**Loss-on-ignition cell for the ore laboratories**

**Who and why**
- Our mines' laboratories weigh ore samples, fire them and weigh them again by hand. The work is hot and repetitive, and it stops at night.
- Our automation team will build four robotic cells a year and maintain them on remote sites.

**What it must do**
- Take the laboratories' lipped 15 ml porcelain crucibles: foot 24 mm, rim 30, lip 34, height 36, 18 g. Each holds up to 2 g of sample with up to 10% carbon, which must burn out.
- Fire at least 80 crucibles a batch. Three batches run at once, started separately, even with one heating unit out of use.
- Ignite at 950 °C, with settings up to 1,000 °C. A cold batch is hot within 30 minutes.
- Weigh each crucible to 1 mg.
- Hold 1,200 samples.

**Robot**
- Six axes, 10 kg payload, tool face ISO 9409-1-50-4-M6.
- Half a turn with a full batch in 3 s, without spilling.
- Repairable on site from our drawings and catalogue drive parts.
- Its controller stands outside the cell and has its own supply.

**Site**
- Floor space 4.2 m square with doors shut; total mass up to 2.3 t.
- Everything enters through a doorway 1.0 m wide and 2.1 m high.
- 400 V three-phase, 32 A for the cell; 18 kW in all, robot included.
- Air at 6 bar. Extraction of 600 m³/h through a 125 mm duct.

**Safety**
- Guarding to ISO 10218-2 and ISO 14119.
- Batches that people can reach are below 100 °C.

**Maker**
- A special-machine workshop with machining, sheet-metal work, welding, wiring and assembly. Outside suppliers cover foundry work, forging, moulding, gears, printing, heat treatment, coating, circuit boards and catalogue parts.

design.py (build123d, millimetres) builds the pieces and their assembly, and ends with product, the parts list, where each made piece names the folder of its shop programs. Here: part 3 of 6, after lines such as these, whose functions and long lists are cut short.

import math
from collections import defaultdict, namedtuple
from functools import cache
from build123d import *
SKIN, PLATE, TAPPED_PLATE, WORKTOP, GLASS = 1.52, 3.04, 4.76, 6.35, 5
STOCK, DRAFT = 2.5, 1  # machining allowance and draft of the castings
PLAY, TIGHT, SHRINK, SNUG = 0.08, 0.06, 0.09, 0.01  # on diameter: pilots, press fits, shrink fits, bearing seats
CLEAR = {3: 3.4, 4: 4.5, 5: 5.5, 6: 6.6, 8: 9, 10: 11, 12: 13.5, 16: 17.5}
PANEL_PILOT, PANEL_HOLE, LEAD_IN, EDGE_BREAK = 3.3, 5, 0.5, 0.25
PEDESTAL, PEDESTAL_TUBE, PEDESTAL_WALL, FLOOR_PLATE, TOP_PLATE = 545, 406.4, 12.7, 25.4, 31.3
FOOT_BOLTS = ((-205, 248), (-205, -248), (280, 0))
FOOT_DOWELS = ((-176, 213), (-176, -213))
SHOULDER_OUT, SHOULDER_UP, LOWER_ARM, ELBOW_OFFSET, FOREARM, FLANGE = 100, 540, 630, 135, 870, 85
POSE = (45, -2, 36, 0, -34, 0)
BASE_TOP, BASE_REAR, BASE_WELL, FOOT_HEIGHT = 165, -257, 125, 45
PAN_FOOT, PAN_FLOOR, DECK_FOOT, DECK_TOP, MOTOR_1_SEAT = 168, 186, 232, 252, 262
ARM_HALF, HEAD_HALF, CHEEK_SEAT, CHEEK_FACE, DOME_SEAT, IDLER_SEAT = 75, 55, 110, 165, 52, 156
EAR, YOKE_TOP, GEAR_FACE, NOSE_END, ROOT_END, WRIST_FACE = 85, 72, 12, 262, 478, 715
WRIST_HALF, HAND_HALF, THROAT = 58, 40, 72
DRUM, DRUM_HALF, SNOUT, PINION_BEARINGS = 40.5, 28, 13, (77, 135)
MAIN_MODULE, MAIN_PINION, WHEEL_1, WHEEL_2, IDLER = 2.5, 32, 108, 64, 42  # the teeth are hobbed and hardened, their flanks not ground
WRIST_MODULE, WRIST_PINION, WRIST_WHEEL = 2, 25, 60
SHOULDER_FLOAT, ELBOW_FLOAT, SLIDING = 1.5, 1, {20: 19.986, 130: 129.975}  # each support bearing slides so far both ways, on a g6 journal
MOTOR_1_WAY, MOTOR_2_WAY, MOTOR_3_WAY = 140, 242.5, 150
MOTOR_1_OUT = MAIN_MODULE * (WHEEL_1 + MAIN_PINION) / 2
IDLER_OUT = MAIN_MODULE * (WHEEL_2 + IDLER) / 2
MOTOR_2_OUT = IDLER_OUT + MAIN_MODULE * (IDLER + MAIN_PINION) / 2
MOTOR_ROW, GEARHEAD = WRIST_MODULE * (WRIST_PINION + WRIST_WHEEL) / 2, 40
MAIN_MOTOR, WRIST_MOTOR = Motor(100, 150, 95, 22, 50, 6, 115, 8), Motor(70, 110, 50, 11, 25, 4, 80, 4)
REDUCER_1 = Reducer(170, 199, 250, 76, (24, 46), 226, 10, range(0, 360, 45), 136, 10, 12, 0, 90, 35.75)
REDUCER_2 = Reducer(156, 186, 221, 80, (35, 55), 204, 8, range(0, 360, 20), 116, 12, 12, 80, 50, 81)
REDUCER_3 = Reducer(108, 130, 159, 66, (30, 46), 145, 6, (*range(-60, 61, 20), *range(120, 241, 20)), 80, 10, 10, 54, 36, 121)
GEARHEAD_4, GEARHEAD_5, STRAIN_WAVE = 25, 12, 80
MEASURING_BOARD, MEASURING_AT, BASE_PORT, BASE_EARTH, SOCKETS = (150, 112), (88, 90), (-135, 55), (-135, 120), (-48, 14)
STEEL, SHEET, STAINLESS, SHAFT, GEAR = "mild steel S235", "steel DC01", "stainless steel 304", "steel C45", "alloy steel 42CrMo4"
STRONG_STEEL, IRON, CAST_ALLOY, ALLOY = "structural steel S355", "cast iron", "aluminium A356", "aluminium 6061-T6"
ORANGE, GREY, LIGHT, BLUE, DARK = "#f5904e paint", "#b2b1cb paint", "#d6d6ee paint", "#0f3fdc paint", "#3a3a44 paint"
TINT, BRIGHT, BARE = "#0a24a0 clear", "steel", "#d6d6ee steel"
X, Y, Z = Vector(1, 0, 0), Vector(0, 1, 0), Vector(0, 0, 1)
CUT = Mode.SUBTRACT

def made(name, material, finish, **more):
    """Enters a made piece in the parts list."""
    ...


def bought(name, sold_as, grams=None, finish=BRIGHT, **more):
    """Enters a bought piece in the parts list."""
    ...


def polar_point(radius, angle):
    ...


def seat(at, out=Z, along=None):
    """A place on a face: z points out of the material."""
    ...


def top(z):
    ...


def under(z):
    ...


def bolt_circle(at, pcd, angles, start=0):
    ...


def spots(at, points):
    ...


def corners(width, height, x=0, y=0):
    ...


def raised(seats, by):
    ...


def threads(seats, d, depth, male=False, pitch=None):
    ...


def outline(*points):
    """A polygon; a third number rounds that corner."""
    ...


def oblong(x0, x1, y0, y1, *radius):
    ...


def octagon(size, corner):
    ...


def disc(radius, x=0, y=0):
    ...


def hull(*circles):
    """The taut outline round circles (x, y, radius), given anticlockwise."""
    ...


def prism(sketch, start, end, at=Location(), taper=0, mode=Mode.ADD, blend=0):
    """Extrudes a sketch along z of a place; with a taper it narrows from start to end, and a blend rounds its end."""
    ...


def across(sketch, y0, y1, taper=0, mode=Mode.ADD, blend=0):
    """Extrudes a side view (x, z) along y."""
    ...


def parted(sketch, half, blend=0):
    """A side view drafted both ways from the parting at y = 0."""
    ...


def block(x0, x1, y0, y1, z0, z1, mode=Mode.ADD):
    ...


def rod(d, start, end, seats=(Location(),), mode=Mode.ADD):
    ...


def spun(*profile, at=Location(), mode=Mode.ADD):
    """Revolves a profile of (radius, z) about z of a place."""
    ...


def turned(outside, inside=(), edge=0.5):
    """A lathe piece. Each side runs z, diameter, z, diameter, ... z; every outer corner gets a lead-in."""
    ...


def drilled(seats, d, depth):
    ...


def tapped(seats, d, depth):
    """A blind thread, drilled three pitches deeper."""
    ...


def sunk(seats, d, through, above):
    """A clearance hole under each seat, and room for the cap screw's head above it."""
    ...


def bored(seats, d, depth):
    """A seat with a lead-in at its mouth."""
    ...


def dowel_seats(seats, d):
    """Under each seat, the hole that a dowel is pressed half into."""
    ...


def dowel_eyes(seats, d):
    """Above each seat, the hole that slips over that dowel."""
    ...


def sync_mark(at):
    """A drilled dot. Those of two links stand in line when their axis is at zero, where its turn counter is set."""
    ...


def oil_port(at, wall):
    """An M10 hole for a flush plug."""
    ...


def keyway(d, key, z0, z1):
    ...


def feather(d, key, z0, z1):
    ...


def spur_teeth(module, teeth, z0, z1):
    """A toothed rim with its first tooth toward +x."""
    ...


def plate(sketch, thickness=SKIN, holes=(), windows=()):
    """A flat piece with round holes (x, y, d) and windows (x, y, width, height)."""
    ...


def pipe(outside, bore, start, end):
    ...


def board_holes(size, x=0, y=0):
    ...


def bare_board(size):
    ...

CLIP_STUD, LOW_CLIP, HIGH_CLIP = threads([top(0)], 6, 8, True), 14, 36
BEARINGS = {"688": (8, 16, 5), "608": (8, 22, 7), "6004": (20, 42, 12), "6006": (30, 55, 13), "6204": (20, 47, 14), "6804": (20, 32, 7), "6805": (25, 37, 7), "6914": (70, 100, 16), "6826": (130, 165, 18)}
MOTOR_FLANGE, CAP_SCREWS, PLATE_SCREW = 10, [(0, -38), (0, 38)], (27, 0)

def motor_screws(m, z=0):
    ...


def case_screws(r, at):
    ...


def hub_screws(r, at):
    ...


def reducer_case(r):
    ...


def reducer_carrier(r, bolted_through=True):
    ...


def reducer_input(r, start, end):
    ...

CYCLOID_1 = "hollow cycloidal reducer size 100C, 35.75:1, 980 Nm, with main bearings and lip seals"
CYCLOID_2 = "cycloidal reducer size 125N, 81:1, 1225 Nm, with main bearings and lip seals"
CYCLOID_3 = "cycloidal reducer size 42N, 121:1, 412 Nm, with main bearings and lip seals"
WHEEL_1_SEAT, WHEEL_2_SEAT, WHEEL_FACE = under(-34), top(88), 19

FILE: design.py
WHEEL_1_SCREWS, WHEEL_2_SCREWS = bolt_circle(top(0), 79, 6), bolt_circle(top(0), 36, 4)


@bought("Reducer 1 case", CYCLOID_1, 8500)
def make_reducer_1_case():
    return reducer_case(REDUCER_1)


@bought("Reducer 1 carrier", CYCLOID_1, 9000, threads=threads(hub_screws(REDUCER_1, under(0)), 10, 20))
def make_reducer_1_carrier():
    return reducer_carrier(REDUCER_1, bolted_through=False)


@bought("Reducer 1 input", CYCLOID_1, 2500, threads=threads([WHEEL_1_SEAT * s for s in WHEEL_1_SCREWS], 5, 12))
def make_reducer_1_input():
    with BuildPart() as part:
        reducer_input(REDUCER_1, -34, 70)
        rod(68 - PLAY, 0, 6, [WHEEL_1_SEAT])
        rod(60, -40, 70, mode=CUT)
        drilled([WHEEL_1_SEAT * s for s in WHEEL_1_SCREWS], 5, 12)
    return part.part


@bought("Reducer 2 case", CYCLOID_2, 5200)
def make_reducer_2_case():
    return reducer_case(REDUCER_2)


@bought("Reducer 2 carrier", CYCLOID_2, 7600)
def make_reducer_2_carrier():
    return reducer_carrier(REDUCER_2)


@bought("Reducer 2 input", CYCLOID_2, 1100, threads=threads([WHEEL_2_SEAT * s for s in WHEEL_2_SCREWS], 6, 14))
def make_reducer_2_input():
    with BuildPart() as part:
        reducer_input(REDUCER_2, 6, 88)
        rod(20 - PLAY, 0, 8, [WHEEL_2_SEAT])
        drilled([WHEEL_2_SEAT * s for s in WHEEL_2_SCREWS], 6, 14)
    return part.part


@bought("Reducer 3 case", CYCLOID_3, 2500)
def make_reducer_3_case():
    return reducer_case(REDUCER_3)


@bought("Reducer 3 carrier", CYCLOID_3, 3400)
def make_reducer_3_carrier():
    return reducer_carrier(REDUCER_3)


@bought("Reducer 3 input", CYCLOID_3, 400)
def make_reducer_3_input():
    with BuildPart() as part:
        reducer_input(REDUCER_3, 6, 78)
        drilled([top(78)], MAIN_MOTOR.shaft, 42)
        keyway(MAIN_MOTOR.shaft, MAIN_MOTOR.key, 36, 78)
    return part.part


GEARHEAD_SCREWS = bolt_circle(top(0), 72, 4, 45)
GEARHEAD_THREADS = threads(GEARHEAD_SCREWS, 5, 11) + threads(motor_screws(WRIST_MOTOR, -GEARHEAD), 4, 11)
PLANETARY_4, PLANETARY_5 = (f"planetary gearbox size 70, {ratio}:1, 35 Nm" for ratio in (GEARHEAD_4, GEARHEAD_5))


def gearhead_case():
    with BuildPart() as part:
        prism(octagon(WRIST_MOTOR.size, 7), -GEARHEAD, 0)
        rod(40 - PLAY / 2, 0, 4)
        rod(17, -10, 4, mode=CUT)
        rod(46, -30, -6, mode=CUT)
        rod(22, -GEARHEAD, -30, mode=CUT)
        drilled([under(-GEARHEAD)], WRIST_MOTOR.pilot, 4)
        drilled(GEARHEAD_SCREWS, 5, 11)
        drilled(motor_screws(WRIST_MOTOR, -GEARHEAD), 4, 11)
    return part.part


def gearhead_output():
    with BuildPart() as part:
        turned((-13, 46 - PLAY, -6.04, 17 - PLAY, 4.04, 19, 15, 15.98, 63), edge=0)
        feather(16, 5, 17, 61)
    return part.part


def gearhead_sun():
    with BuildPart() as part:
        turned((-31.9, 22 - PLAY, -29.96, 30, -13.04), (-31.9, WRIST_MOTOR.shaft, -13.04), edge=0)
        keyway(WRIST_MOTOR.shaft, WRIST_MOTOR.key, -32, -13)
    return part.part


@bought("Gearhead 4 case", PLANETARY_4, 600, ORANGE, threads=GEARHEAD_THREADS)
def make_gearhead_4_case():
    return gearhead_case()


@bought("Gearhead 4 output", PLANETARY_4, 220)
def make_gearhead_4_output():
    return gearhead_output()


@bought("Gearhead 4 sun", PLANETARY_4, 80)
def make_gearhead_4_sun():
    return gearhead_sun()


@bought("Gearhead 5 case", PLANETARY_5, 600, ORANGE, threads=GEARHEAD_THREADS)
def make_gearhead_5_case():
    return gearhead_case()


@bought("Gearhead 5 output", PLANETARY_5, 220)
def make_gearhead_5_output():
    return gearhead_output()


@bought("Gearhead 5 sun", PLANETARY_5, 80)
def make_gearhead_5_sun():
    return gearhead_sun()


WAVE_GEAR = "strain wave reducer size 17, 80:1, 29 Nm, with input snout, crossed-roller output bearing and seal"
NOSE_FACE, WAVE_FACE = 66, 75
NOSE_SCREWS, WAVE_SCREWS = bolt_circle(top(NOSE_FACE), 62, 6), bolt_circle(top(WAVE_FACE), 41, 8, 22.5)


@bought("Circular spline", WAVE_GEAR, 260, ORANGE)
def make_circular_spline():
    with BuildPart() as part:
        turned((33, SNOUT, 42.5, 16, 44, 54 - PLAY, NOSE_FACE, 69, 71), (33, 10.6, 43.9, 12, 48, 44, 62, 51, 68, 48, 71), edge=0)
        drilled(raised(NOSE_SCREWS, 5), CLEAR[3], 5)
    return part.part


@bought("Flexspline", WAVE_GEAR, 170, threads=threads(WAVE_SCREWS, 4, 9))
def make_flexspline():
    with BuildPart() as part:
        turned((48.5, 43.5, 62.04, 51 - PLAY, 67.96, 48 - PLAY, WAVE_FACE, 20 - PLAY, WAVE_FACE + 3), (48.5, 42, 56.04, 36, 62, 0, WAVE_FACE + 3), edge=0)
        drilled(WAVE_SCREWS, 4, 9)
    return part.part


@bought("Wave generator", WAVE_GEAR, 90)
def make_wave_generator():
    with BuildPart() as part:
        turned((18, 8, 38, 10, 44, 12 - PLAY, 48.04, 42 - PLAY, 56), edge=0)
        block(ROLL_FLAT, 5, -4, 4, 18, 18 + FLAT_LENGTH, CUT)
    return part.part


# ======================================================================== Pedestal and base

@made("Floor plate", STEEL, GREY)
def make_floor_plate():
    return plate(disc(350), FLOOR_PLATE, [(0, 0, 120), *[(*polar_point(305, a), 18) for a in range(0, 360, 45)]])  # for M16 anchors


@made("Pedestal tube", STEEL, "#8584a0 paint")
def make_pedestal_tube():
    height = PEDESTAL - FLOOR_PLATE - TOP_PLATE
    with BuildPart() as part:
        turned((0, PEDESTAL_TUBE, height), (0, PEDESTAL_TUBE - 2 * PEDESTAL_WALL, height), edge=0)
    return part.part


@made("Pedestal top", STEEL, "#8584a0 paint")
def make_pedestal_top():
    with BuildPart() as part:
        prism(disc(225), -TOP_PLATE, 0)
        for x, y in FOOT_BOLTS:
            prism(hull((x, y, 42), (0, 0, 110)), -TOP_PLATE, 0)
        drilled(spots(top(0), FOOT_BOLTS), 16, TOP_PLATE)
        drilled([top(0)], 120, TOP_PLATE)
        dowel_seats(spots(top(0), FOOT_DOWELS), 10)
    return part.part


BASE_BACK = Pos(BASE_REAR, 0, -STOCK) * Rot(0, DRAFT, 0) * seat((0, 0, STOCK), -X, -Y)
BOX_SCREWS = corners(356, 124, 0, 88)
BOX_SLOPE = seat((0, 82, 110), Vector(0, *polar_point(1, 74)))
SOCKET_SCREWS = [(0, -50), (0, 50)]
EARTH_SEAT = seat((BASE_REAR + 4, 0, 0), -X, -Y) * Pos(*BASE_EARTH)
EARTH_LAND, EARTH_RUN_OUT = 16, 6  # the earth stud's square land is milled and left free of paint


def base_outline(wall):
    return hull((0, 0, 230 - wall), (BASE_REAR + 26, 170, 26 - wall), (BASE_REAR + 26, -170, 26 - wall))


@cache
def base_form():
    with BuildPart() as part:
        prism(base_outline(0), -STOCK, BASE_TOP, taper=DRAFT, blend=2)
        for x, y in FOOT_BOLTS:
            prism(hull((x, y, 42), (0.6 * x, 0.6 * y, 56)), -STOCK, FOOT_HEIGHT + STOCK, taper=DRAFT)
        for way in (1, -1):
            prism(outline((-135, 190 * way), (-60, 275 * way, 10), (70, 275 * way, 10), (110, 190 * way)), -STOCK, 75, taper=DRAFT, blend=5)
            prism(oblong(BASE_REAR, BASE_REAR + 18, 160 * way, 188 * way, 4), -STOCK, BASE_TOP - 6, taper=DRAFT)  # flat boss behind the connector box's screws
        spun((0, BASE_WELL + STOCK), (129, BASE_WELL + STOCK), (130, BASE_TOP), (0, BASE_TOP), mode=CUT)
    return part.part


@cache
def base_core():
    with BuildPart() as part:
        prism(base_outline(20), -STOCK, BASE_TOP - 22, taper=DRAFT, blend=3)
        spun((0, BASE_WELL - 28), (146, BASE_WELL - 28), (148, BASE_TOP - 10), (0, BASE_TOP - 10), mode=CUT)
        prism(disc(97), BASE_WELL - 30, BASE_TOP, taper=2 * DRAFT)
    return part.part


@made("Base", IRON, ORANGE)
def make_base():
    with BuildPart() as part:
        add(base_form())
        add(base_core(), mode=CUT)
        split(bisect_by=Plane.XY)
        rod(254, BASE_WELL, BASE_TOP, mode=CUT)
        bored([top(BASE_WELL)], REDUCER_1.body, 40)
        dowel_eyes(spots(top(0), FOOT_DOWELS), 10)
        tapped(case_screws(REDUCER_1, top(BASE_WELL)), 10, 20)
        drilled(spots(top(FOOT_HEIGHT), FOOT_BOLTS), 18.5, FOOT_HEIGHT)
        rod(36, 0, 5, spots(top(FOOT_HEIGHT), FOOT_BOLTS), CUT)
        tapped(spots(BASE_BACK, BOX_SCREWS), 6, 13)
        land = hull(*[(way * EARTH_LAND / 2, EARTH_RUN_OUT, EARTH_RUN_OUT) for way in (1, -1)])
        prism(land, -EARTH_LAND / 2, EARTH_LAND / 2, EARTH_SEAT * Location(Plane.XZ), mode=CUT)
        tapped([EARTH_SEAT], 6, 11)
        tapped(spots(BASE_BACK, board_holes(MEASURING_BOARD, *MEASURING_AT)), 3, 7)
        drilled(spots(BASE_BACK, [BASE_PORT]), 24, 24)
    return part.part


@cache
def connector_box_core():
    with BuildPart() as part:
        prism(oblong(-186, 186, 18, 158, 10), -STOCK, 140, taper=DRAFT)
        split(bisect_by=Plane(BOX_SLOPE).offset(-6), keep=Keep.BOTTOM)
        for x, y in BOX_SCREWS:
            prism(disc(14.5, x, y), 140, -STOCK, taper=DRAFT, mode=CUT)
        for x in SOCKETS:
            prism(oblong(x - 16, x + 16, 44, 118, 4), 80, 140, taper=DRAFT)
    return part.part


@cache
def connector_box_form():
    with BuildPart() as part:
        prism(oblong(-193, 193, 11, 165, 8), -STOCK, 140, taper=DRAFT)
        split(bisect_by=Plane(BOX_SLOPE), keep=Keep.BOTTOM)
        split(bisect_by=Plane((0, 160, 84), z_dir=(0, 1, 0.8)), keep=Keep.BOTTOM)
        prism(oblong(-13, 13, 160, 184, 3), -STOCK, 28, taper=DRAFT)  # zero mark of axis 1
    return part.part

@made("Connector box", CAST_ALLOY, ORANGE)
def make_connector_box():
    with BuildPart() as part:
        add(connector_box_form())
        add(connector_box_core(), mode=CUT)
        split(bisect_by=Plane.XY)
        block(-15, 15, 165, 190, 0, 8, CUT)
        sync_mark(seat((0, 183.5, 16), Y))
        sunk(spots(top(50), BOX_SCREWS), 6, 50, 90)
        for x in SOCKETS:
            drilled(spots(BOX_SLOPE * Pos(x, 0), SOCKET_SCREWS), 4, 8)
    return part.part


def base_socket():
    with BuildPart() as part:
        prism(oblong(-23, 23, -60, 60, 4), 0, 14)
        block(-13, 13, -30, 30, -12, 0)
        sunk(spots(top(10), SOCKET_SCREWS), 4, 10, 4)
    return part.part


@bought("Power socket", "heavy-duty panel connector, 40 poles, 500 V 10 A, with lid", 260, ORANGE)
def make_power_socket():
    return base_socket()


@bought("Signal socket", "heavy-duty panel connector, 8 poles, screened, with lid", 220, ORANGE)
def make_signal_socket():
    return base_socket()


@made("Measuring board", "FR4", "green plastic")
def make_measuring_board():
    return bare_board(MEASURING_BOARD)


@made("Sync plate", STAINLESS, "#e6e2c4 paint")
def make_sync_plate():
    with BuildPart() as part:
        with BuildSketch(Plane.XZ):
            with Locations((214, PLATE / 2)):
                Rectangle(22, PLATE)
        revolve(axis=Axis.Z, revolution_arc=48)
    return part.part


# ======================================================================== Axis 1: turntable

MOTOR_1 = seat((*polar_point(MOTOR_1_OUT, MOTOR_1_WAY), MOTOR_1_SEAT), -Z, -X)
DECK_SCREWS = bolt_circle(top(DECK_FOOT), 374, (20, 72, 95, 180, 215, 250, 288, 340))
DECK_CLIPS = [Pos(-62, -20, DECK_TOP), Pos(-37, 150, DECK_TOP) * Rot(0, 0, 90)]
CHEEK_BOLTS, TUBE_SCREWS = corners(84, 44, -55, 122), bolt_circle(top(0), 67, (90, 270))
DECK_DOWELS, CHEEK_DOWELS = bolt_circle(top(DECK_FOOT), 374, (45, 232)), [(-97, 122), (-13, 122)]
DECK_FILLER, PAN_DRAIN = Pos(150, -60, DECK_TOP), Rot(0, 0, -45) * seat((198, 0, PAN_FLOOR + 12), X)


@cache
def turntable_form():
    x, y = polar_point(MOTOR_1_OUT, MOTOR_1_WAY)
    with BuildPart() as part:
        prism(hull((0, 0, 200), (x, y, 82)), DECK_FOOT + STOCK, PAN_FOOT, taper=DRAFT, blend=4)
    return part.part


@cache
def turntable_core():
    with BuildPart() as part:
        prism(hull((0, 0, 174), (*polar_point(MOTOR_1_OUT, MOTOR_1_WAY), 62)), DECK_FOOT + STOCK, PAN_FLOOR + 2, taper=2 * DRAFT, blend=5)
        prism(disc(49), PAN_FLOOR + 2, PAN_FOOT - 20, taper=2 * DRAFT)
    return part.part


@made("Turntable", IRON, ORANGE)
def make_turntable():
    with BuildPart() as part:
        add(turntable_form())
        add(turntable_core(), mode=CUT)
        split(bisect_by=Plane.XY.offset(DECK_FOOT), keep=Keep.BOTTOM)
        drilled([under(PAN_FOOT)], REDUCER_1.carrier, 3)
        rod(190, PAN_FLOOR, PAN_FLOOR + 3, mode=CUT)
        drilled(hub_screws(REDUCER_1, top(PAN_FLOOR)), 12, 20)
        tapped(DECK_SCREWS, 10, 20)
        dowel_seats(DECK_DOWELS, 10)
        oil_port(PAN_DRAIN, 28)
    return part.part


@cache
def deck_form():
    x, y = polar_point(MOTOR_1_OUT, MOTOR_1_WAY)
    with BuildPart() as part:
        prism(hull((0, 0, 200), (x, y, 82)), DECK_FOOT - STOCK, DECK_TOP + STOCK, taper=DRAFT)
        prism(hull((-190, 0, 20), (-212, 0, 18)), DECK_FOOT - STOCK, DECK_TOP + STOCK, taper=DRAFT)  # pointer of axis 1
        prism(disc(80, x, y), DECK_TOP, 280, taper=DRAFT, blend=4)
        spun((0, 220), (44, 220), (45, MOTOR_1_SEAT + STOCK), (68, MOTOR_1_SEAT + STOCK), (69, 280), (0, 280), at=Pos(x, y), mode=CUT)
    return part.part


@made("Deck", IRON, ORANGE)
def make_deck():
    with BuildPart() as part:
        add(deck_form())
        split(bisect_by=Plane.XY.offset(DECK_FOOT))
        with BuildSketch(Plane.XY.offset(DECK_TOP)):
            Circle(300)
            with Locations(polar_point(MOTOR_1_OUT, MOTOR_1_WAY)):
                Circle(84, mode=CUT)
        extrude(amount=STOCK, mode=CUT)
        drilled([MOTOR_1], 142, 20)
        rod(MAIN_MOTOR.pilot, 0, 40, [MOTOR_1], CUT)
        tapped([MOTOR_1 * s for s in motor_screws(MAIN_MOTOR)], 8, 17)
        drilled([top(DECK_TOP)], 56, 20)
        drilled(raised(DECK_SCREWS, 20), 12, 20)
        dowel_eyes(DECK_DOWELS, 10)
        dowel_seats([Pos(SHOULDER_OUT + x, way * y, DECK_TOP) for x, y in CHEEK_DOWELS for way in (1, -1)], 10)
        oil_port(DECK_FILLER, 20)
        sync_mark(Pos(-222, 0, DECK_TOP))
        tapped(DECK_CLIPS, 6, 10)
        tapped(raised(TUBE_SCREWS, DECK_TOP), 4, 9)
        sunk([seat((SHOULDER_OUT + x, way * y, DECK_TOP - 9), -Z) for x, y in CHEEK_BOLTS for way in (1, -1)], 10, 9, 11)
    return part.part


@made("Cable tube", SHAFT, BRIGHT)
def make_cable_tube():
    with BuildPart() as part:
        turned((-150, 55, -20, 55.8, 0, 78, 3), (-150, 48, 3), edge=0.8)
        drilled(raised(TUBE_SCREWS, 3), CLEAR[4], 3)
    return part.part


def lip_seal(bore, outside, width):
    with BuildPart() as part:
        turned((0, outside, width), (0, outside - 6, width - 3, bore, width), edge=0)
    return part.part


@bought("Tube seal", "radial shaft seal 55 x 68 x 8, NBR", 20, "black rubber", material="rubber NBR")
def make_tube_seal():
    return lip_seal(55, 68, 8)


@made("Main pinion", GEAR, BRIGHT)
def make_main_pinion():
    with BuildPart() as part:
        turned((8, 40, 33, MAIN_MODULE * (MAIN_PINION - 6), 58), (8, MAIN_MOTOR.shaft, 58))
        spur_teeth(MAIN_MODULE, MAIN_PINION, 33, 58)
        keyway(MAIN_MOTOR.shaft, MAIN_MOTOR.key, 8, 58)
        drilled([seat((20, 0, 20), X)], 5, 7)
    return part.part


@made("Axis 1 wheel", GEAR, BRIGHT)
def make_axis_1_wheel():
    with BuildPart() as part:
        turned((0, MAIN_MODULE * (WHEEL_1 - 6), WHEEL_FACE), (0, 68, WHEEL_FACE))
        spur_teeth(MAIN_MODULE, WHEEL_1, 0, WHEEL_FACE)
        drilled(raised(WHEEL_1_SCREWS, WHEEL_FACE), CLEAR[5], WHEEL_FACE)
    return part.part


# ======================================================================== Axis 2: cheeks, domes, lower arm

CHEEK_FOOT, OPEN_DOME, SHUT_DOME = DECK_TOP - SHOULDER_UP, DOME_SEAT + 20, DOME_SEAT - 8
DOME_SCREWS = [*bolt_circle(top(0), 270, (60, 120, 180, 240, 300)), Pos(MOTOR_2_OUT + 61, 0)]
LIFTING_EYE, DOME_FILLER = (-134, 0, 118), Pos(-74, 0, 57)
CHEEK_CLIP, OIL_LEVEL = seat((140, 0, 120 - CHEEK_FACE)), Rot(0, 27, 0) * seat((146, 142, 0), X)
IDLER_BEARING, IDLER_SCREWS, DRAIN_WALL = 9.5, bolt_circle(top(0), 62, 4), 19


def flank_seat(y, way, turn=0):
    """A place on the axis of a shoulder or elbow, on the near (1) or far (-1) side."""
    x, z = polar_point(1, turn)
    return seat((0, way * y, 0), Y * way, Vector(x, 0, z))


def drain(way):
    x, z = polar_point(MOTOR_2_OUT, MOTOR_2_WAY)
    return seat((x, way * 102, z), Y * -way)


@cache
def cheek_form(way):
    motor, face, foot = polar_point(MOTOR_2_OUT, MOTOR_2_WAY), way * (CHEEK_FACE + STOCK), CHEEK_FOOT - STOCK
    with BuildPart() as part:
        across(hull((0, 0, 148), (*motor, 72), (-60, foot + 40, 36)), face, way * 102, DRAFT, blend=5)
        across(outline((-113, foot - 1, 8), (6, foot - 1, 8), (6, foot + 84, 8), (-113, foot + 44, 8)), face, way * 80, DRAFT)
        across(hull((-20, 104, 40), (*LIFTING_EYE[::2], 26), (-130, -120, 28)), face, way * 145, DRAFT, blend=4)
        across(disc(132), way * 103, way * 92, DRAFT, blend=4)
        across(disc(109), way * 93, way * 80, DRAFT)
        across(oblong(-46, -14, foot + 50, -80), way * 103, way * 80, DRAFT)  # rib
    return part.part


@cache
def cheek_core(way):
    with BuildPart() as part:
        across(hull((0, 0, 122), (*polar_point(MOTOR_2_OUT, MOTOR_2_WAY), 48)), way * (CHEEK_FACE + STOCK), way * 121, 2 * DRAFT, blend=4)
        across(disc(111), way * 121, way * (CHEEK_SEAT + STOCK), 2 * DRAFT)
        across(disc(91), way * 121, way * 60, DRAFT)
        if way > 0:
            across(disc(18, *polar_point(IDLER_OUT, MOTOR_2_WAY)), 120, IDLER_SEAT + STOCK, 2 * DRAFT, CUT)
    return part.part


def cheek(way):
    add(cheek_form(way))
    add(cheek_core(way), mode=CUT)
    split(bisect_by=Plane(flank_seat(CHEEK_FACE, way)), keep=Keep.BOTTOM)
    split(bisect_by=Plane.XY.offset(CHEEK_FOOT))
    rod(226, 0, 15, [flank_seat(CHEEK_SEAT, way)], CUT)
    bored([flank_seat(CHEEK_SEAT, way)], REDUCER_2.body, 35)
    tapped(case_screws(REDUCER_2, flank_seat(CHEEK_SEAT, way)), 8, 17)
    tapped([flank_seat(CHEEK_FACE, way, MOTOR_2_WAY) * s for s in DOME_SCREWS], 6, 14)
    drilled([Pos(LIFTING_EYE) * flank_seat(CHEEK_FACE, way)], 24, 25)  # lifting eye
    tapped([seat((x, way * y, CHEEK_FOOT), -Z) for x, y in CHEEK_BOLTS], 10, 18)
    dowel_eyes([Pos(x, way * y, CHEEK_FOOT) for x, y in CHEEK_DOWELS], 10)


@made("Drive cheek", IRON, ORANGE)
def make_drive_cheek():
    pin = flank_seat(IDLER_SEAT, 1, MOTOR_2_WAY) * Pos(IDLER_OUT, 0)
    with BuildPart() as part:
        cheek(1)
        rod(40, 0, 5, [pin], CUT)
        bored([pin], 18, 30)
        oil_port(OIL_LEVEL, 27)
        oil_port(drain(1), DRAIN_WALL)
        sync_mark(Rot(0, 10, 0) * seat((147, 113, 0), X))
    return part.part


@made("Bearing cheek", IRON, ORANGE)
def make_bearing_cheek():
    x, z = polar_point(MOTOR_2_OUT, MOTOR_2_WAY)
    clip = flank_seat(CHEEK_FACE, -1, MOTOR_2_WAY) * CHEEK_CLIP
    with BuildPart() as part:
        cheek(-1)
        drilled([drain(-1)], 12, DRAIN_WALL)
        rod(24, 0, 80, [seat((x, -143, z), -X)], CUT)  # cable way
        rod(14, 0, 3, [clip], CUT)
        tapped([clip], 6, 10)
    return part.part


@cache
def dome_form():
    with BuildPart() as part:
        spun((0, -STOCK), (146, -STOCK), (145.5, 12), (128, 42, 70), (82, 57), (0, 57))
        prism(hull((0, 0, 81), (MOTOR_2_OUT, 0, 72)), -STOCK, DOME_SEAT + STOCK, taper=2 * DRAFT)
    return part.part


@cache
def dome_core(pinion_room):
    with BuildPart() as part:
        spun((0, -STOCK), (127, -STOCK), (125.5, 29, 12), (80, 46), (0, 46))
        prism(hull((0, 0, 69), (MOTOR_2_OUT - 10, 0, 61)), -STOCK, 30, taper=2 * DRAFT, blend=4)
        prism(hull((0, 0, 66), (IDLER_OUT - 14, 0, 58)), 29, 42, taper=2 * DRAFT, blend=4)
        prism(disc(45, MOTOR_2_OUT), -STOCK, pinion_room, taper=2 * DRAFT)
    return part.part


def dome(pinion_room):
    add(dome_form())
    add(dome_core(pinion_room), mode=CUT)
    split(bisect_by=Plane.XY)
    sunk(raised(DOME_SCREWS, 13), 6, 13, 50)


@made("Gear dome", CAST_ALLOY, ORANGE)
def make_gear_dome():
    motor = Pos(MOTOR_2_OUT, 0, DOME_SEAT)
    with BuildPart() as part:
        dome(OPEN_DOME)
        rod(150, 0, 5, [motor], CUT)
        drilled([motor], MAIN_MOTOR.pilot, DOME_SEAT)
        tapped(bolt_circle(motor, MAIN_MOTOR.pcd, 4, 45), 8, 17)
        oil_port(DOME_FILLER, 16)
    return part.part


@made("Cable dome", CAST_ALLOY, ORANGE)
def make_cable_dome():
    with BuildPart() as part:
        dome(SHUT_DOME)
    return part.part


@made("Axis 2 wheel", GEAR, BRIGHT)
def make_axis_2_wheel():
    with BuildPart() as part:
        turned((0, MAIN_MODULE * (WHEEL_2 - 6), WHEEL_FACE), (0, 20, WHEEL_FACE))
        spur_teeth(MAIN_MODULE, WHEEL_2, 0, WHEEL_FACE)
        drilled(raised(WHEEL_2_SCREWS, WHEEL_FACE), CLEAR[6], WHEEL_FACE)
    return part.part


@made("Idler", GEAR, BRIGHT)
def make_idler():
    with BuildPart() as part:
        turned((0, MAIN_MODULE * (IDLER - 6), WHEEL_FACE), (0, 41, 2.5, 47 - 2 * SNUG, WHEEL_FACE))
        spur_teeth(MAIN_MODULE, IDLER, 0, WHEEL_FACE)
        tapped(raised(IDLER_SCREWS, WHEEL_FACE), 4, 9)
    return part.part


@made("Idler ring", SHAFT, BRIGHT)
def make_idler_ring():
    """It clamps the bearing's outer ring against the idler's lip."""
    with BuildPart() as part:
        turned((-2.5, 47 - 2 * PLAY, 0, 74, 4), (-2.5, 41, 4))
        drilled(raised(IDLER_SCREWS, 4), CLEAR[4], 4)
    return part.part


@bought("Idler washer", "shaft end washer 6.6 x 28 x 3", 14, material=STEEL)
def make_idler_washer():
    return pipe(28, CLEAR[6], 0, 3)


@made("Idler pin", SHAFT, BRIGHT)
def make_idler_pin():
    with BuildPart() as part:
        turned((-26, 18 + TIGHT / 2, 0, 26, IDLER_BEARING, 20 + SNUG, IDLER_BEARING + 13.5))
        tapped([top(IDLER_BEARING + 13.5)], 6, 14)
    return part.part


@made("Shoulder trunnion", STEEL, BRIGHT)
def make_shoulder_trunnion():
    """The reducer's main bearings locate the arm; the support bearing floats on this journal."""
    r, tip = REDUCER_2, -21 - SHOULDER_FLOAT
    with BuildPart() as part:
        turned((tip, SLIDING[130], SHOULDER_FLOAT - 2, 140, 15, r.body - PLAY, r.seat[0], r.flange, 45), (tip, 110, 25, 160, 45), edge=1)
        drilled(case_screws(r, top(45)), CLEAR[r.screw], 10)
    return part.part


ARM_COVER = seat((40, -ARM_HALF, 325), -Y)
COVER_SCREWS = corners(84, 200)
ARM_CLIPS = [seat((48, HIGH_CLIP, z), -Y, Z) for z in (230, 420)]
WEIGHT_PAD, WEIGHT_SCREWS, WEIGHT_PARTING = seat((-128, 6, 0), -X), [(0, -35), (0, 35)], -35
BUFFERS = [Pos(x, 0, 440) * Rot(0, 0, way * DRAFT) * seat((0, 48, 0), X * way) for x, way in ((106, 1), (-28, -1))]


@cache
def lower_arm_form():
    with BuildPart() as part:
        parted(disc(125), 70, blend=8)
        parted(outline((121, 0), (120, 70), (100, 450), (91, 476), (-22, 476), (-24, 165, 30), (-122, 60), (-122, 0)), 72, blend=7)
        parted(hull((28, 470, 48), (50, 460, 44), (0, LOWER_ARM, 52)), HEAD_HALF - 2, blend=7)
        parted(disc(HEAD_HALF, 0, LOWER_ARM), HEAD_HALF + STOCK)
        parted(disc(100), ARM_HALF + STOCK)
        parted(oblong(-132, -100, -62, 62, 4), 50)
        for x0, x1 in ((-28, -10), (90, 106)):
            across(oblong(x0, x1, 422, 458, 3), 0, 68, DRAFT)
        across(oblong(-14, 94, 185, 465, 30), -60, -ARM_HALF - STOCK, DRAFT)
    return part.part


@cache
def lower_arm_core():
    with BuildPart() as part:
        parted(disc(98), 48, blend=5)
        parted(outline((104, 20), (86, 440), (-8, 440), (-8, 150), (-60, 70)), 58, blend=5)
        parted(outline((80, 430), (54, 560), (-26, 560), (-6, 430)), 40, blend=5)
        parted(oblong(-100, 110, 555, 730, 10), 28)  # the cable's way through the head
        across(disc(80), -40, -115, DRAFT)
        across(oblong(8, 72, 200, 450, 25), -40, -115, DRAFT)
        for clip in ARM_CLIPS:
            across(disc(14, clip.position.X, clip.position.Z), 62, HIGH_CLIP - 1, 5, CUT)
    return part.part


@made("Lower arm", CAST_ALLOY, ORANGE)
def make_lower_arm():
    head = Pos(0, 0, LOWER_ARM)
    with BuildPart() as part:
        add(lower_arm_form())
        add(lower_arm_core(), mode=CUT)
        split(bisect_by=Plane(WEIGHT_PAD), keep=Keep.BOTTOM)
        for way in (1, -1):
            split(bisect_by=Plane(flank_seat(ARM_HALF, way)), keep=Keep.BOTTOM)
            rod(120, 0, 5, [head * flank_seat(HEAD_HALF, way)], CUT)
        bored([flank_seat(ARM_HALF, 1)], REDUCER_2.spigot, 5)
        bored([head * flank_seat(HEAD_HALF, -1)], REDUCER_3.spigot, 5)
        bored([flank_seat(ARM_HALF, -1)], BEARINGS["6826"][1] - 2 * SNUG, 20)
        drilled(hub_screws(REDUCER_2, flank_seat(ARM_HALF, 1)), 12, 28)
        drilled(hub_screws(REDUCER_3, head * flank_seat(HEAD_HALF, -1)), 10, 28)
        bored([head * flank_seat(HEAD_HALF, 1)], 42 - SNUG, 12)
        drilled([head * flank_seat(HEAD_HALF, 1)], 36, 28)
        tapped(spots(WEIGHT_PAD, WEIGHT_SCREWS), 12, 23)
        tapped(spots(ARM_COVER, COVER_SCREWS), 5, 10)
        rod(14, 0, 3, ARM_CLIPS, CUT)
        tapped(ARM_CLIPS + BUFFERS, 6, 9)
        sync_mark(Rot(0, 10, 0) * seat((124, 56, 0), X))
        sync_mark(head * seat((0, HEAD_HALF - 2, -68), Y))
    return part.part


@made("Arm cover", "aluminium 5052-H32", ORANGE)
def make_arm_cover():
    return plate(oblong(-52, 52, -138, 138, 28), PLATE, [(*p, CLEAR[5]) for p in COVER_SCREWS])


@bought("Buffer", "polyurethane buffer 24 x 12 with M6 stud", 14, "#f5904e rubber", threads=CLIP_STUD)
def make_buffer():
    with BuildPart() as part:
        spun((0, -8), (3, -8), (3, 0), (12, 0), (11, 12, 3), (0, 12))
    return part.part


@cache
def counterweight_form():
    with BuildPart() as part:
        for body, lobe in ((48, -30), (-40, -72)):
            across(outline((-124, 62), (-147, 80, 6), (-223, 64, 6), (-241, -68, 10), (-205, -125, 10), (-124, -62)), WEIGHT_PARTING, body, DRAFT, blend=4)
            across(outline((-190, 50, 6), (-255, 46, 12), (-272, -18, 12), (-255, -72, 12), (-200, -88, 6)), WEIGHT_PARTING, lobe, DRAFT, blend=4)
    return part.part


@cache
def counterweight_core():
    with BuildPart() as part:
        across(oblong(-212, -146, -72, 46, 14), -100, -9, 2 * DRAFT, blend=5)
    return part.part


@made("Counterweight", IRON, ORANGE)
def make_counterweight():
    with BuildPart() as part:
        add(counterweight_form())
        add(counterweight_core(), mode=CUT)
        split(bisect_by=Plane(WEIGHT_PAD))
        sunk(raised(spots(WEIGHT_PAD, WEIGHT_SCREWS), 60), 12, 60, 60)
        drilled([seat((-246, -30, 22), Y)], 16, 42)
    return part.part


# ======================================================================== Axis 3: elbow

YOKE_SCREWS = [seat((x, y, YOKE_TOP), -Z) for x, y in corners(50, 76, 125)]
PIVOT_SCREWS, YOKE_DOWELS = bolt_circle(top(0), 64, 4, 45), spots(top(YOKE_TOP), [(125, -38), (125, 38)])


@cache
def yoke_form():
    ear = outline((171, 75), (171, 56), (107, -30, 20), (30, -58, 60), (-45, -40, 40), (-62, -8), (-138, 34, 8), (-124, 56, 8), (-45, 42, 20), (0, 56), (78, 56, 10), (90, 75))
    with BuildPart() as part:
        parted(ear, 80)
        across(disc(15, -128, 30), 0, -77, DRAFT)
        across(disc(46), 79, EAR + STOCK, DRAFT)
        across(disc(82) & oblong(-90, 90, -90, YOKE_TOP + 3), 0, -EAR - STOCK, DRAFT)
        across(hull((-60, 14, 30), (-196, -12, 26)), 0, -78, DRAFT, blend=4)
    return part.part


@cache
def yoke_core():
    with BuildPart() as part:
        parted(outline((-250, -110), (200, -110), (200, 55), (84, 55), (84, 110), (-250, 110)), HEAD_HALF + 3)
    return part.part


@made("Elbow yoke", "ductile iron", ORANGE)
def make_elbow_yoke():
    with BuildPart() as part:
        add(yoke_form())
        add(yoke_core(), mode=CUT)
        split(bisect_by=Plane.XY.offset(YOKE_TOP), keep=Keep.BOTTOM)
        for way in (1, -1):
            split(bisect_by=Plane(flank_seat(EAR, way)), keep=Keep.BOTTOM)
        bored([flank_seat(EAR, -1)], REDUCER_3.body, 30)
        tapped(case_screws(REDUCER_3, flank_seat(EAR, -1)), 6, 14)
        bored([flank_seat(EAR, 1)], 44, 30)
        tapped([flank_seat(EAR, 1) * s for s in PIVOT_SCREWS], 5, 12)
        sunk(raised(YOKE_SCREWS, 7), 10, 7, 12)
        dowel_seats(YOKE_DOWELS, 6)
        sync_mark(seat((0, 66, -50.5), Vector(-0.24, 0, -1).normalized(), Y))
        drilled([seat((-196, -78, -12), -Y)], 22, 22)
    return part.part


@made("Elbow pivot", SHAFT, ORANGE)
def make_elbow_pivot():
    """The reducer's main bearings locate the elbow; the support bearing floats on this journal."""
    with BuildPart() as part:
        turned((-42.5 - ELBOW_FLOAT, SLIDING[20], ELBOW_FLOAT - 30, 26, -26, 44 - PLAY, 0, 82, 9))
        sunk(raised(PIVOT_SCREWS, 3.5), 5, 4, 6)
    return part.part


@made("Motor adapter", ALLOY, ORANGE)
def make_motor_adapter():
    r = REDUCER_3
    with BuildPart() as part:
        turned((r.seat[1], r.flange, 88), (r.seat[1], r.body, 67, MAIN_MOTOR.pilot, 88))
        drilled(case_screws(r, top(88)), CLEAR[6], 42)
        drilled(bolt_circle(top(88), MAIN_MOTOR.pcd, 4, MOTOR_3_WAY + 45), 8, 21)
    return part.part


# ======================================================================== Axis 4: gear case and forearm. z runs along the forearm, x up, y to the far side.

CASE_SCREWS, CASE_DOWELS = [*corners(100, 100), (0, -126), (0, 126)], spots(under(GEAR_FACE), [(41, 88), (-41, -88)])
PAD_SEAT, PAD_SCREWS = seat((-8, -62, 205), -Y), corners(44, 44)
CASE_RIBS = [(62, 20), (48, 44)]
FLOOR_SEATS = [seat((YOKE_TOP - ELBOW_OFFSET, s.position.Y, s.position.X), -X) for s in YOKE_SCREWS]
SPINDLE_SCREWS = bolt_circle(top(0), 58, 6)
MOTOR_BACK = -GEARHEAD - WRIST_MOTOR.length
PLATE_BACK = MOTOR_BACK - TAPPED_PLATE
BACK_SCREWS, ELBOW_PORT, BRANCH_PORT = [(50, -60), (50, 60), (-133, -65)], (-112, -26), (-47, 42)


def gear_case_outline():
    return hull((0, 0, 75), (0, MOTOR_ROW, 50), (0, 0, 75), (0, -MOTOR_ROW, 50))


def back_outline(wall=0):
    a, w = 135 - wall, wall
    return outline((52 - w, -a, 45 - w), (72 - w, 0, 100), (52 - w, a, 45 - w), (w - 52, a, 40 - w), (w - 74, 20 - w, 14 + w), (w - 145, 2 - w, 25 - w), (w - 145, -a, 25 - w))


@cache
def gear_case_form():
    with BuildPart() as part:
        prism(gear_case_outline(), GEAR_FACE - STOCK, 77, taper=DRAFT)
        prism(outline((-70, -50, 8), (-49, -68, 8), (35, -68, 12), (67, -31, 12), (67, 31, 12), (35, 68, 12), (-49, 68, 8), (-70, 50, 8)), GEAR_FACE - STOCK, 246, taper=DRAFT)
        prism(disc(60), 245, NOSE_END + STOCK, taper=DRAFT)
        for way in (1, -1):
            for x, y in CASE_RIBS:
                prism(disc(9, x, way * y), GEAR_FACE - STOCK, 200, taper=DRAFT)
            prism(oblong(-46, 22, way * 50, way * 73, 8), GEAR_FACE - STOCK, 145, taper=DRAFT)  # boss behind the equipment pad
    return part.part


@cache
def gear_case_core():
    with BuildPart() as part:
        prism(disc(46), 67, 300, taper=DRAFT)
        for radius, y in ((66, 0), (32, MOTOR_ROW), (32, -MOTOR_ROW)):
            prism(disc(radius, 0, y), GEAR_FACE - STOCK, 67, taper=1.5 * DRAFT)
    return part.part


@made("Gear case", IRON, ORANGE)
def make_gear_case():
    with BuildPart() as part:
        add(gear_case_form())
        add(gear_case_core(), mode=CUT)
        split(bisect_by=Plane.XY.offset(GEAR_FACE))
        split(bisect_by=Plane.XY.offset(NOSE_END), keep=Keep.BOTTOM)
        block(-80, YOKE_TOP - ELBOW_OFFSET, -70, 70, 77, 250, CUT)
        block(-70, 70, -70, -62, 160, 250, CUT)
        rod(104, 60, 68, mode=CUT)
        bored([under(68)], 100 - SNUG, 16)
        bored([top(NOSE_END)], 100 - SNUG, 30)
        dowel_seats(CASE_DOWELS, 6)
        dowel_eyes([seat((YOKE_TOP - ELBOW_OFFSET, s.position.Y, s.position.X), X) for s in YOKE_DOWELS], 6)
        sync_mark(seat((60, 0, NOSE_END - 7), X))
        tapped(spots(under(GEAR_FACE), CASE_SCREWS), 5, 12)
        tapped(FLOOR_SEATS, 10, 15)
        tapped(spots(PAD_SEAT, PAD_SCREWS), 5, 8)
    return part.part


@made("Equipment pad", ALLOY, "#b2b1cb anodised aluminium")
def make_equipment_pad():
    return plate(oblong(-39, 39, -40, 40, 3), 4.76, [(*p, CLEAR[5]) for p in (*PAD_SCREWS, (0, 0))])


@bought("Shaft seal", "radial shaft seal 80 x 100 x 10, NBR", 50, "black rubber", material="rubber NBR")
def make_shaft_seal():
    return lip_seal(80, 100, 10)


@made("Forearm spindle", SHAFT, BRIGHT)
def make_forearm_spindle():
    with BuildPart() as part:
        turned((68, 70 + SNUG, 248, 79, 250, 80, 265, 70 + SHRINK, 305), (68, 46, 305))
        tapped([under(68) * s for s in SPINDLE_SCREWS], 5, 12)
    return part.part


@made("Forearm root", STRONG_STEEL, ORANGE)
def make_forearm_root():
    with BuildPart() as part:
        turned((265, 90, ROOT_END - 14, 93, ROOT_END), (265, 70, ROOT_END), edge=1)
        sync_mark(seat((45, 0, 272), X))
    return part.part


WRIST_SCREWS = bolt_circle(top(0), 88, 6, 30)


@made("Forearm tube", STRONG_STEEL, ORANGE)
def make_forearm_tube():
    with BuildPart() as part:
        turned((ROOT_END - 30, 70 + SHRINK, ROOT_END, 74, WRIST_FACE - 12, 102, WRIST_FACE, 70 - PLAY, WRIST_FACE + 4), (ROOT_END - 30, 58, WRIST_FACE + 4))
        drilled(raised(WRIST_SCREWS, WRIST_FACE), CLEAR[6], 12)
    return part.part


@made("Axis 4 wheel", GEAR, BRIGHT)
def make_axis_4_wheel():
    with BuildPart() as part:
        turned((48, WRIST_MODULE * (WRIST_WHEEL - 6), 64, 78, 68, 46 - PLAY / 2, 72), (48, 32 - SNUG, 55, 28, 72))
        spur_teeth(WRIST_MODULE, WRIST_WHEEL, 48, 64)
        sunk([under(54) * s for s in SPINDLE_SCREWS], 5, 14, 6)
    return part.part


DOG_PIN, DOG_HOLE, KEY, KEY_TOP, LANTERN_PILOT = 28, 6.03, 6, 11.7, 57
COUPLING_GRUBS = [seat((-10, 0, z), -X) for z in (-6, -22)]


@made("Axis 5 wheel", GEAR, BRIGHT)
def make_axis_5_wheel():
    with BuildPart() as part:
        turned((5, 25 + SNUG, GEAR_FACE, 28.5, 16, WRIST_MODULE * (WRIST_WHEEL - 6), 32), (5, 12, 23, 20.05, 32))
        spur_teeth(WRIST_MODULE, WRIST_WHEEL, 16, 32)
        drilled([top(32) * Pos(DOG_PIN, 0)], DOG_HOLE, 16)
    return part.part


@made("Drive dog", SHAFT, BRIGHT)
def make_drive_dog():
    """It is keyed to the tilt shaft, and lies captive between wheel and bearing."""
    with BuildPart() as part:
        turned((32.05, 70, 39, 32, 47, 23.5, 48), (32.05, 20, 48), edge=0.3)
        block(0, KEY_TOP, -KEY / 2, KEY / 2, 32, 48, CUT)
        drilled([top(39) * Pos(DOG_PIN, 0)], 5.98, 7)
    return part.part


@made("Wrist pinion", GEAR, BRIGHT)
def make_wrist_pinion():
    with BuildPart() as part:
        turned((0, WRIST_MODULE * (WRIST_PINION - 6), 18, 33, 34), (0, 16, 34))
        spur_teeth(WRIST_MODULE, WRIST_PINION, 0, 18)
        keyway(16, 5, 0, 34)
        drilled([seat((16.5, 0, 27), X)], 5, 7)
    return part.part


@made("Motor plate", ALLOY, ORANGE)
def make_motor_plate():
    with BuildPart() as part:
        prism(gear_case_outline(), 0, GEAR_FACE)
        drilled(spots(top(GEAR_FACE), [(0, -MOTOR_ROW), (0, MOTOR_ROW)]), 40, GEAR_FACE)
        bored([top(GEAR_FACE)], 37 - SNUG, 7)
        bored([under(0)], LANTERN_PILOT, 2.5)
        dowel_eyes(CASE_DOWELS, 6)
        drilled([top(GEAR_FACE)], 33, GEAR_FACE)
        drilled(spots(top(GEAR_FACE), CASE_SCREWS), CLEAR[5], GEAR_FACE)
        sunk([Pos(0, y, 6) * s for y in (-MOTOR_ROW, 0, MOTOR_ROW) for s in GEARHEAD_SCREWS], 5, 6, 6)
    return part.part


@made("Lantern", ALLOY, ORANGE)
def make_lantern():
    with BuildPart() as part:
        prism(octagon(WRIST_MOTOR.size, 7), -GEARHEAD, 0)
        rod(LANTERN_PILOT - PLAY / 2, 0, 2)
        drilled([top(2)], WRIST_MOTOR.pilot, GEARHEAD + 2)
        rod(6, 0, 30, COUPLING_GRUBS, CUT)
        tapped(GEARHEAD_SCREWS, 5, 11)
        tapped(motor_screws(WRIST_MOTOR, -GEARHEAD), 4, 11)
    return part.part


@made("Coupling", SHAFT, BRIGHT)
def make_coupling():
    with BuildPart() as part:
        turned((-31, 20, 2), (-31, WRIST_MOTOR.shaft, -13, 8, 2))
        keyway(WRIST_MOTOR.shaft, WRIST_MOTOR.key, -31, 2)
        drilled(COUPLING_GRUBS, 5, 7)
    return part.part


TILT_SHAFT, ROLL_SHAFT = (24, FOREARM - 38), (-12, FOREARM - 18)
SHANK, SHANK_SEAT, SHANK_BEARING = BEARINGS["6006"]
SHAFT_COLLAR, PINION_SHIM = 19, 2.7
SHANK_END = PINION_BEARINGS[1] + SHANK_BEARING + SHAFT_COLLAR
KEY_SEATS = [seat((7.5, 0, z), X, Z) for z in (40, FOREARM - SHANK_END + 13)]
ROLL_FLAT, FLAT_LENGTH, COLLAR_GRUB = 3.6, 12, seat((SHANK / 2 + 6, 0, 13), X)


@bought("Key", "parallel key DIN 6885-3, 6 x 4 x 15", 3)
def make_key():
    with BuildPart() as part:
        block(-7.5, 7.5, 0.015 - KEY / 2, KEY / 2 - 0.015, 0, 4)
    return part.part


@made("Tilt shaft", SHAFT, BRIGHT)
def make_tilt_shaft():
    a, b = TILT_SHAFT
    with BuildPart() as part:
        turned((a, 20, b), (a, 12, b), edge=0)
        bored([under(a), top(b)], 16 - SNUG, 5)
        for floor in (top(a + 5), under(b - 5)):
            spun((0, 0), (7.75, 0), (0, 4.66), at=floor, mode=CUT)
        for place in KEY_SEATS:
            prism(hull((-7.6, 0, KEY / 2), (7.6, 0, KEY / 2)), 0, 3, place, mode=CUT)
    return part.part


@bought("Steady bearing", "drawn-cup needle bearing HK0810, 8 x 12 x 10", 3, material="bearing steel 100Cr6")
def make_steady_bearing():
    """Two of them part the roll shaft's span in thirds, which puts its first whirl at 13,000 rpm."""
    return pipe(12 - PLAY / 2, 8 + PLAY / 2, -5, 5)


@made("Shaft collar", SHAFT, BRIGHT)
def make_shaft_collar():
    """It draws the tilt pinion back on its two bearings."""
    with BuildPart() as part:
        turned((0, SHANK + 6, 5, SHANK + 12, SHAFT_COLLAR), (0, SHANK + PLAY / 2, SHAFT_COLLAR))
        drilled([COLLAR_GRUB], 5, 8)
    return part.part


@made("Roll shaft", "hardened shaft steel", BRIGHT)
def make_roll_shaft():
    with BuildPart() as part:
        rod(8, *ROLL_SHAFT)
        block(-5, -ROLL_FLAT, -4, 4, ROLL_SHAFT[0], ROLL_SHAFT[0] + FLAT_LENGTH, CUT)
        block(-4, 4, ROLL_FLAT, 5, ROLL_SHAFT[1] - FLAT_LENGTH, ROLL_SHAFT[1], CUT)
    return part.part


@made("Back plate", STEEL, ORANGE)
def make_back_plate():
    row = (-MOTOR_ROW, 0, MOTOR_ROW)
    holes = [(*ELBOW_PORT, 20), (*BRANCH_PORT, 18), *[(*p, 4) for p in BACK_SCREWS], *[(PLATE_SCREW[0], y, CLEAR[4]) for y in row]]
    return plate(back_outline(), TAPPED_PLATE, holes, [(10, y, 22, 43) for y in row])


@cache
def back_cover_form():
    with BuildPart() as part:
        prism(back_outline(), STOCK, -50, taper=DRAFT, blend=6)
        prism(disc(63), -49, -59, taper=5)
    return part.part


@cache
def back_cover_core():
    with BuildPart() as part:
        prism(back_outline(5), STOCK, -45, taper=DRAFT, blend=3)
        prism(disc(57), -44, -54, taper=5)
        for x, y in BACK_SCREWS:
            prism(hull((x, y, 10), (x + math.copysign(20, x), y, 12)), -46, STOCK, taper=DRAFT, mode=CUT)
    return part.part


@made("Back cover", CAST_ALLOY, ORANGE)
def make_back_cover():
    with BuildPart() as part:
        add(back_cover_form())
        add(back_cover_core(), mode=CUT)
        split(bisect_by=Plane.XY, keep=Keep.BOTTOM)
        sunk([seat((x, y, -36), -Z) for x, y in BACK_SCREWS], 4, 36, 15)
    return part.part


# ======================================================================== Axes 5 and 6: wrist. x runs along the forearm from the wrist's centre.

FORWARD, BACKWARD = seat((0, 0, 0), X, Z), seat((0, 0, 0), -X, -Y)
WRIST_BACK = seat((WRIST_FACE - FOREARM, 0, 0), -X, Z)
WRIST_CAP_SCREWS, CROWN_SCREWS, CARRIER_SCREWS = bolt_circle(top(0), 58, 6), bolt_circle(top(0), 62, 8, 22.5), bolt_circle(top(0), 36, 4)
HAND_CHEEK, SHIM, CROWN_BORE, CROWN_HUB, CROWN_FRONT = 30, 0.46, 46, 69, 12.2
CROWN_BACK, CARRIER_DOWELS = HAND_CHEEK - SHIM, bolt_circle(top(HAND_CHEEK), 34, 2, 45)
JOURNAL, TRUNNION_SEAT = (44, 56), 48.5

SHROUD_PINS, SHROUD_SCREW, SHROUD_GAP = [seat((1 - THROAT, y, 0), X) for y in (-33, 33)], Pos(-57, 33, 4), 0.6
TILT_SET, ROLL_SET = "bevel gear m2, case-hardened and lapped, ", "bevel gear m1, case-hardened and lapped, "


@cache
def wrist_form():
    back = WRIST_FACE - FOREARM - STOCK - 1
    with BuildPart() as part:
        parted(hull((0, 0, 46), (-110, 0, 42)), WRIST_HALF - 4, blend=5)
        parted(disc(38), WRIST_HALF + STOCK)
        parted(outline((-125, 22), (-45, 14), (-45, -14), (-125, -22)), WRIST_HALF - 1)
        waist = [FORWARD * Pos(0, 0, x) * outline((a, 0), (a - 1, b - 18), (a - 18, b), (18 - a, b), (1 - a, b - 18), (-a, 0), (1 - a, 18 - b), (18 - a, -b), (a - 18, -b), (a - 1, 18 - b)) for x, a, b in ((back, 55, 60), (-128, 55, 60), (-92, 40, 50))]
        loft(waist, ruled=True)
        for way in (1, -1):
            split(bisect_by=Plane((back, 0, 0), z_dir=(*polar_point(1, way * DRAFT), 0)))
    return part.part


@cache
def wrist_core():
    with BuildPart() as part:
        parted(oblong(-THROAT, 80, -80, 80), HAND_HALF + 2, blend=3)
        spun((0, -25), (25, -25), (25, 73, 4), (14, 75), (14, 100), (0, 100), at=WRIST_BACK * Rot(180, 0, 0))
    return part.part


@made("Wrist housing", CAST_ALLOY, ORANGE)
def make_wrist_housing():
    with BuildPart() as part:
        add(wrist_form())
        add(wrist_core(), mode=CUT)
        split(bisect_by=Plane(WRIST_BACK), keep=Keep.BOTTOM)
        for way in (1, -1):
            split(bisect_by=Plane(flank_seat(WRIST_HALF, way)), keep=Keep.BOTTOM)
            bored([flank_seat(WRIST_HALF, way)], 42 - SNUG, 18)
            tapped([flank_seat(WRIST_HALF, way) * s for s in WRIST_CAP_SCREWS], 4, 9)
        bored([WRIST_BACK], 70, 7)
        bored(raised([WRIST_BACK], -7), SHANK_SEAT - SNUG, PINION_BEARINGS[1] + SHANK_BEARING - PINION_BEARINGS[0])
        drilled([WRIST_BACK], 40, 90)
        tapped([WRIST_BACK * s for s in WRIST_SCREWS], 6, 16)
        drilled(SHROUD_PINS, 5.98, 10)
        sync_mark(Pos(0, 46.5, 45))
    return part.part


@made("Bearing spacer", ALLOY, "aluminium")
def make_bearing_spacer():
    length = PINION_BEARINGS[1] - PINION_BEARINGS[0] - SHANK_BEARING
    with BuildPart() as part:
        turned((0, SHANK_SEAT - 0.2, length), (0, 48, length))
    return part.part


@made("Thrust ring", SHAFT, BRIGHT)
def make_thrust_ring():
    """The forearm tube's spigot holds it against the bearings, where it takes the bevel pinion's thrust."""
    with BuildPart() as part:
        turned((0, 69.8, 3, 57, 9), (0, 48, 9))
    return part.part


@made("Pinion shim", STAINLESS, "stainless steel")
def make_pinion_shim():
    """It is ground to suit, and sets the tilt pinion's mounting distance."""
    return plate(disc(SHANK / 2 + 3.5), PINION_SHIM, [(0, 0, SHANK + 0.2)])


@made("Wrist shroud", "PA12", "#f5904e plastic")
def make_wrist_shroud():
    """One half of the drum that closes the bevel gears between the hand's cheeks; the halves clamp on two dowels."""
    with BuildPart() as part:
        across(disc(DRUM), -DRUM_HALF, DRUM_HALF)
        for way in (1, -1):
            across(disc(DRUM + 2.5), way * 14.5, way * DRUM_HALF)  # ribs beside the slot's seal
        across(outline((1 - THROAT, 0), (-24, 0), (-24, 32.5), (-47, 22.5), (-59.5, 12), (1 - THROAT, 12)), -DRUM_HALF, DRUM_HALF)
        block(1 - THROAT, -50, -39, 39, 0, 12)
        across(disc(DRUM - 3.1), -DRUM_HALF, DRUM_HALF, mode=CUT)
        block(-33, -26, -11, 11, 20, 27)
        rod(40, 0, THROAT, [BACKWARD], CUT)
        block(-26.5, 45, -SNOUT / 2 - 0.5, SNOUT / 2 + 0.5, 0, 45, CUT)
        split(bisect_by=Plane.XY.offset(SHROUD_GAP / 2))
        rod(6, 0, 9, SHROUD_PINS, CUT)
        drilled([SHROUD_SCREW], PANEL_HOLE, 4)
        rod(9, 0, 9, [SHROUD_SCREW], CUT)
        drilled([Rot(180, 0, 0) * SHROUD_SCREW], PANEL_PILOT, 17)
    return part.part


@bought("Slot seal", "twin-lip slot sealing strip 28 x 1.2, FKM, self-adhesive", 10, "#f5904e rubber", material="rubber FKM", flexible=True)
def make_slot_seal():
    """Its lips meet over the drum's slot, and part only round the reducer's snout."""
    with BuildPart() as part:
        across(disc(DRUM + 1.2) - disc(DRUM), -14, 14)
        split(bisect_by=Plane.YZ.offset(-24))
        rod(SNOUT, 0, 45, [Rot(0, POSE[4], 0) * FORWARD], CUT)
        block(-23, 45, -0.05, 0.05, -45, 45, CUT)
    return part.part


@bought("Drum seal", "self-adhesive felt sealing strip 3 x 2", 1, "grey felt", material="felt")
def make_drum_seal():
    with BuildPart() as part:  # wipes on the hand's cheek
        add(pipe(2 * DRUM, 2 * DRUM - 6, -1, 1), rotation=(90, 0, 0))
        split(bisect_by=Plane.XY.offset(0.1))
    return part.part


@bought("Pinion seal", "radial shaft seal 32 x 40 x 7, FKM", 8, "black rubber", material="rubber FKM")
def make_pinion_seal():
    return lip_seal(SEAL_LAND, 40, 7)


@made("Wrist cap", ALLOY, ORANGE)
def make_wrist_cap():
    with BuildPart() as part:
        turned((-2, 42 - PLAY, 0, 72, 7, 26, 10), (-2, 36, 0, 0, 10))
        sunk(raised(WRIST_CAP_SCREWS, 2.5), 4, 3, 5)
    return part.part
